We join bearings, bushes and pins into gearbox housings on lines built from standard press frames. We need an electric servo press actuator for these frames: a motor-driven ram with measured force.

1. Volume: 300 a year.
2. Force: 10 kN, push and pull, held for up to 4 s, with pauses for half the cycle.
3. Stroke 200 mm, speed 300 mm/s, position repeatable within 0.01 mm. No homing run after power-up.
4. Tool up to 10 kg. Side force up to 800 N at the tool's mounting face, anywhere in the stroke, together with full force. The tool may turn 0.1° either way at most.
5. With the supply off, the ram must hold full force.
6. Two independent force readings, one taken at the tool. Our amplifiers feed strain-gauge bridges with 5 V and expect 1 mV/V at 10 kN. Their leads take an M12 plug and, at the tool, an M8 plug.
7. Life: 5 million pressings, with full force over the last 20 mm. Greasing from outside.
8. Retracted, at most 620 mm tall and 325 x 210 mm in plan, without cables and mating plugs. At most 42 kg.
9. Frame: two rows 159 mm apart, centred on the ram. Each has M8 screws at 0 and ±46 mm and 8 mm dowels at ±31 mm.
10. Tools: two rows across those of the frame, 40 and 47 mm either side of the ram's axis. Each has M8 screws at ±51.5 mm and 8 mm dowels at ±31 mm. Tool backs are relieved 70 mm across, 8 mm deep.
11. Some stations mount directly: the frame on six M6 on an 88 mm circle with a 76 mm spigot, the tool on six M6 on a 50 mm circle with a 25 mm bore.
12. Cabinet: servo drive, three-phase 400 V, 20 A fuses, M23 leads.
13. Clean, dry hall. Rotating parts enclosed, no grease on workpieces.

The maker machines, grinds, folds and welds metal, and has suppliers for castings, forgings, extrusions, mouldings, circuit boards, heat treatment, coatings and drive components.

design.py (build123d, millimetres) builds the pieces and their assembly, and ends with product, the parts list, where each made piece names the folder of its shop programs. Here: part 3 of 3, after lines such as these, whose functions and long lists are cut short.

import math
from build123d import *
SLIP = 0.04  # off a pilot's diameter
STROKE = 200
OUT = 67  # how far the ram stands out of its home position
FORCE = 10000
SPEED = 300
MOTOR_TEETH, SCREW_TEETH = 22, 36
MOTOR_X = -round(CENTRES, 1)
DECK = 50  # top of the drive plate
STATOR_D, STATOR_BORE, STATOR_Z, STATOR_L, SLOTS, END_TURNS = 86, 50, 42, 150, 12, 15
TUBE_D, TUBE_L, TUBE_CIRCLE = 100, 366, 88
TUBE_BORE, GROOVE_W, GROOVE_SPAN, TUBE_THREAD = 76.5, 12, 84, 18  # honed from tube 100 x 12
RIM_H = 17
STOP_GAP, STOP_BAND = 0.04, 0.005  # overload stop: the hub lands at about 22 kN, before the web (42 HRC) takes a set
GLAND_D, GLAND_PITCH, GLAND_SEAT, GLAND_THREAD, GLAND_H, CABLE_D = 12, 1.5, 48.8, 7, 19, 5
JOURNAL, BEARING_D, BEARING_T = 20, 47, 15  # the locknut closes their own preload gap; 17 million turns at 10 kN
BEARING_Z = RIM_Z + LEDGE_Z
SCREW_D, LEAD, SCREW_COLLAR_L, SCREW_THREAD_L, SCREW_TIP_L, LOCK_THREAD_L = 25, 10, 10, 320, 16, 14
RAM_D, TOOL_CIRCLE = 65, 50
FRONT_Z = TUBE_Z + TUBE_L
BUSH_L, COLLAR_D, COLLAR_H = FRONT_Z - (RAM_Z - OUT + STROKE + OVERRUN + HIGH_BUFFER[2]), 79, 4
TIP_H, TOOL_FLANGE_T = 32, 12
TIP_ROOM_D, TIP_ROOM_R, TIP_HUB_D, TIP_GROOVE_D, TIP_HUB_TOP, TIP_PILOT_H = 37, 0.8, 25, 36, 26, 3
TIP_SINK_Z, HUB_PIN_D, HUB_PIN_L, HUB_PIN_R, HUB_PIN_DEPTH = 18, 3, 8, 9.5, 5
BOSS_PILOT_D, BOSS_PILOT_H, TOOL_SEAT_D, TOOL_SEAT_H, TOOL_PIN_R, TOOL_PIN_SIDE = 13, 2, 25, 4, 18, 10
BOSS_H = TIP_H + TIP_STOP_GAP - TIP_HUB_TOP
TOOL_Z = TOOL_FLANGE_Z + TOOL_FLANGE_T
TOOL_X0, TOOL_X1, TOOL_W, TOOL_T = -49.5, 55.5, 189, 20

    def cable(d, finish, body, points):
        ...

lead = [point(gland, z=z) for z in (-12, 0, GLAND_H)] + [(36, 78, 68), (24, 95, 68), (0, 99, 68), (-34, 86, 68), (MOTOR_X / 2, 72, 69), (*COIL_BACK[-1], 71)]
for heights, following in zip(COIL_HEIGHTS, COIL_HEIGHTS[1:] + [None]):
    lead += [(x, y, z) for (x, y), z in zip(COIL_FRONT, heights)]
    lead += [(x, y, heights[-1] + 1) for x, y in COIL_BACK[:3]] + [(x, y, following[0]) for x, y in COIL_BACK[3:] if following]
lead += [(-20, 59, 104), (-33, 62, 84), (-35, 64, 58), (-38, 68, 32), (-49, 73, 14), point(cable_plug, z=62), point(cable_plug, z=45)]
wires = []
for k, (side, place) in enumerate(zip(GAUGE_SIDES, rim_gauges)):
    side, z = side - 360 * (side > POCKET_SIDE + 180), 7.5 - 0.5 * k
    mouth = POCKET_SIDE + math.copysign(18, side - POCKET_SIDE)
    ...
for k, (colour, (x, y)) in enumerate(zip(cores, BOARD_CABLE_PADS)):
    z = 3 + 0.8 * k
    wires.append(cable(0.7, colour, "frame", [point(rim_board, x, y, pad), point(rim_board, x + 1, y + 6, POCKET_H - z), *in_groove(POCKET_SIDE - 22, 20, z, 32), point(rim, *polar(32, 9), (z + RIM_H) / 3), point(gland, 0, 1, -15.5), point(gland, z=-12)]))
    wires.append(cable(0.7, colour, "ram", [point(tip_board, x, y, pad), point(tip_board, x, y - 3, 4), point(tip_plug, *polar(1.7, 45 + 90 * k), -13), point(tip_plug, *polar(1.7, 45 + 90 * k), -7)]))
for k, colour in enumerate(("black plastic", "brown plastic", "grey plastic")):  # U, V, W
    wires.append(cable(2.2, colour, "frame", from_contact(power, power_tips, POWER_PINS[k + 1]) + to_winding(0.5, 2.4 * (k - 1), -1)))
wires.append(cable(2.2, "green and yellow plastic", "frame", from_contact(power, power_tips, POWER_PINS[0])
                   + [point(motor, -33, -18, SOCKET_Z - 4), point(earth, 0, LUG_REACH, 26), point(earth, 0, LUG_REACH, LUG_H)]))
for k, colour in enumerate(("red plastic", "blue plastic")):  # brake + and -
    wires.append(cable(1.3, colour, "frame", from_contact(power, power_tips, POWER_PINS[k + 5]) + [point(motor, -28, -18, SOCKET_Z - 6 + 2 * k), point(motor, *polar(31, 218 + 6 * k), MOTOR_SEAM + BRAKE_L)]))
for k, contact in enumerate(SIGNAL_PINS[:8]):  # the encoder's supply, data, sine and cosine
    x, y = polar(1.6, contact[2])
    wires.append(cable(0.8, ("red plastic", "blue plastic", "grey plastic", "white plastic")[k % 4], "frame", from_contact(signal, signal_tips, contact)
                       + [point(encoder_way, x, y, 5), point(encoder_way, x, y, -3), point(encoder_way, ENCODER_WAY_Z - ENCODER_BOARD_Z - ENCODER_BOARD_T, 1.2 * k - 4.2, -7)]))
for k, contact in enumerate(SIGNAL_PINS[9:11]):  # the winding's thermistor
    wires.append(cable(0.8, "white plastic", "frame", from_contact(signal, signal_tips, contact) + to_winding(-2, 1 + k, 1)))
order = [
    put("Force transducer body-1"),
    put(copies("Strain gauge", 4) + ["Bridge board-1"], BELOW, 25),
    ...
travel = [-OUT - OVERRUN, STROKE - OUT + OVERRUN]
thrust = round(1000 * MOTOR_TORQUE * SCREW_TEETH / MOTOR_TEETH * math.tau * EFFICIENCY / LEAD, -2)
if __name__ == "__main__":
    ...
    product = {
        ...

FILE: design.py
        "joints": [
            {"name": "ram", "type": "slide", "on": "frame", "moves": "ram", "at": [0, 0, FRONT_Z - BUSH_L / 2], "axis": [0, 0, 1], "range": travel},
            {"name": "screw", "type": "hinge", "on": "frame", "moves": "screw", "at": [0, 0, BEARING_Z + BEARING_T], "axis": [0, 0, 1]},
            {"name": "rotor", "type": "hinge", "on": "frame", "moves": "rotor", "at": [MOTOR_X, 0, DECK + STATOR_Z], "axis": [0, 0, 1]},
        ],
        "stops": [{"joint": "ram", "at": travel[0], "between": ["Ball nut-1", "Home buffer-1"]}, {"joint": "ram", "at": travel[1], "between": ["End buffer-1", "Guide bush-1"]}],
        "couples": [
            {"follows": "screw", "drive": "ram", "ratio": -360 / LEAD, "between": ["Ball screw-1", "Ball nut-1"], "unit": True},
            {"follows": "rotor", "drive": "screw", "ratio": SCREW_TEETH / MOTOR_TEETH, "between": ["Motor pulley-1", "Screw pulley-1"], "belt": "Toothed belt-1"},
        ],
        # The rated force is held for 4 s, with pauses of half the cycle; the servo drive limits the peak to spare belt and transducers
        "drives": [{"joint": "ram", "by": ["Motor stator-1", "Motor rotor-1"], "rated": FORCE, "peak": 1.1 * FORCE, "speed": SPEED, "brake": True}],
        "tools": [{"on": "Tool plate-1", "at": [0, 0, TOOL_Z + TOOL_T], "payload_kg": 10}],
        # Supplies, all from the cabinet, which has the 20 A fuses; its safe torque off and stop button cut the motor and close the brake:
        #   servo drive, 3 x 400 V, 7.5 A (8.3 A peak), and earth -> power socket (30 A pins) -> three cores of 1.5 mm2 -> winding; earth core -> earth screw
        #   drive's brake output, 24 V, 0.7 A                     -> power socket -> red and blue core -> holding brake
        #   drive's encoder input, 8 V, 0.1 A                     -> feedback socket -> eight cores -> encoder board; two cores -> winding thermistor
        #   force amplifier, 5 V, 14 mA                           -> M12 plug -> grey lead -> gland -> bridge board -> four gauges
        #   second amplifier channel, 5 V, 14 mA                  -> M8 plug at the ram's tip -> bridge board -> four gauges
        "cables": [cable(CABLE_D, "#a9b4b8 plastic", "frame", lead), *wires],
        "order": order,
        "show": [
            {"move": {"ram": -OUT}, "seconds": 0.8},
            {"move": {"ram": STROKE - OUT - 25}, "seconds": 1.2},
            {"move": {"ram": STROKE - OUT}, "seconds": 1.5, "steady": True},
            {"move": {"ram": STROKE - OUT}, "seconds": 0.5},
            {"move": {"ram": -OUT}, "seconds": 1.2},
            {"move": {"ram": 0}, "seconds": 0.8},
        ],
        "carries": [{"on": ["Tool plate-1"], "newtons": FORCE}],
        "stands": False,  # it works bolted into a frame by its mounting plate, and only rests on its cover in store
        "mounted": ["Mounting plate-1"],
        "tolerances": {  # the ground steps that set the gaps of the overload stops
            "Force transducer body": {"datums": [[TUBE_CIRCLE / 2, 0, 0], [-(TUBE_BORE - SLIP) / 2, 0, RIM_H + 1]], "features": [{"at": [-BEARING_D / 2, 0, STOP_GAP], "place": STOP_BAND}]},
            "Tip transducer body": {"datums": [[-HUB_PIN_R, 0, TIP_HUB_TOP], [BOSS_PILOT_D / 2, 0, TIP_HUB_TOP - 1]], "features": [{"at": [TOOL_CIRCLE / 2, 0, TIP_H], "place": STOP_BAND}]},
            "Tool flange": {"datums": [[-HUB_PIN_R, 0, -BOSS_H], [(BOSS_PILOT_D - SLIP) / 2, 0, -BOSS_H - 1]], "features": [{"at": [RAM_D / 2 - 2, 0, 0], "place": STOP_BAND}]},
        },
        "spec": {
            "grams": 37700,
            "volts": 400, "watts": 3500,
            "work": [{"drive": "ram", "by": "motor", "out": "ram", "travel": STROKE, "newtons": FORCE, "rated": thrust}],
            "loads": [{"on": "Tool plate-1", "newtons": FORCE, "way": [0, 0, -1], "at": [0, 0, TOOL_Z + TOOL_T]}, {"on": "Tool plate-1", "newtons": FORCE, "way": [0, 0, 1], "at": [0, 0, TOOL_Z + TOOL_T]},
                      {"on": "Tool plate-1", "newtons": 800, "way": [1, 0, 0], "at": [0, 0, TOOL_Z + TOOL_T]}],
            "mates": [["Tool flange-1", "PCD 50"], ["Front flange-1", "PCD 88"]],
        },
    }
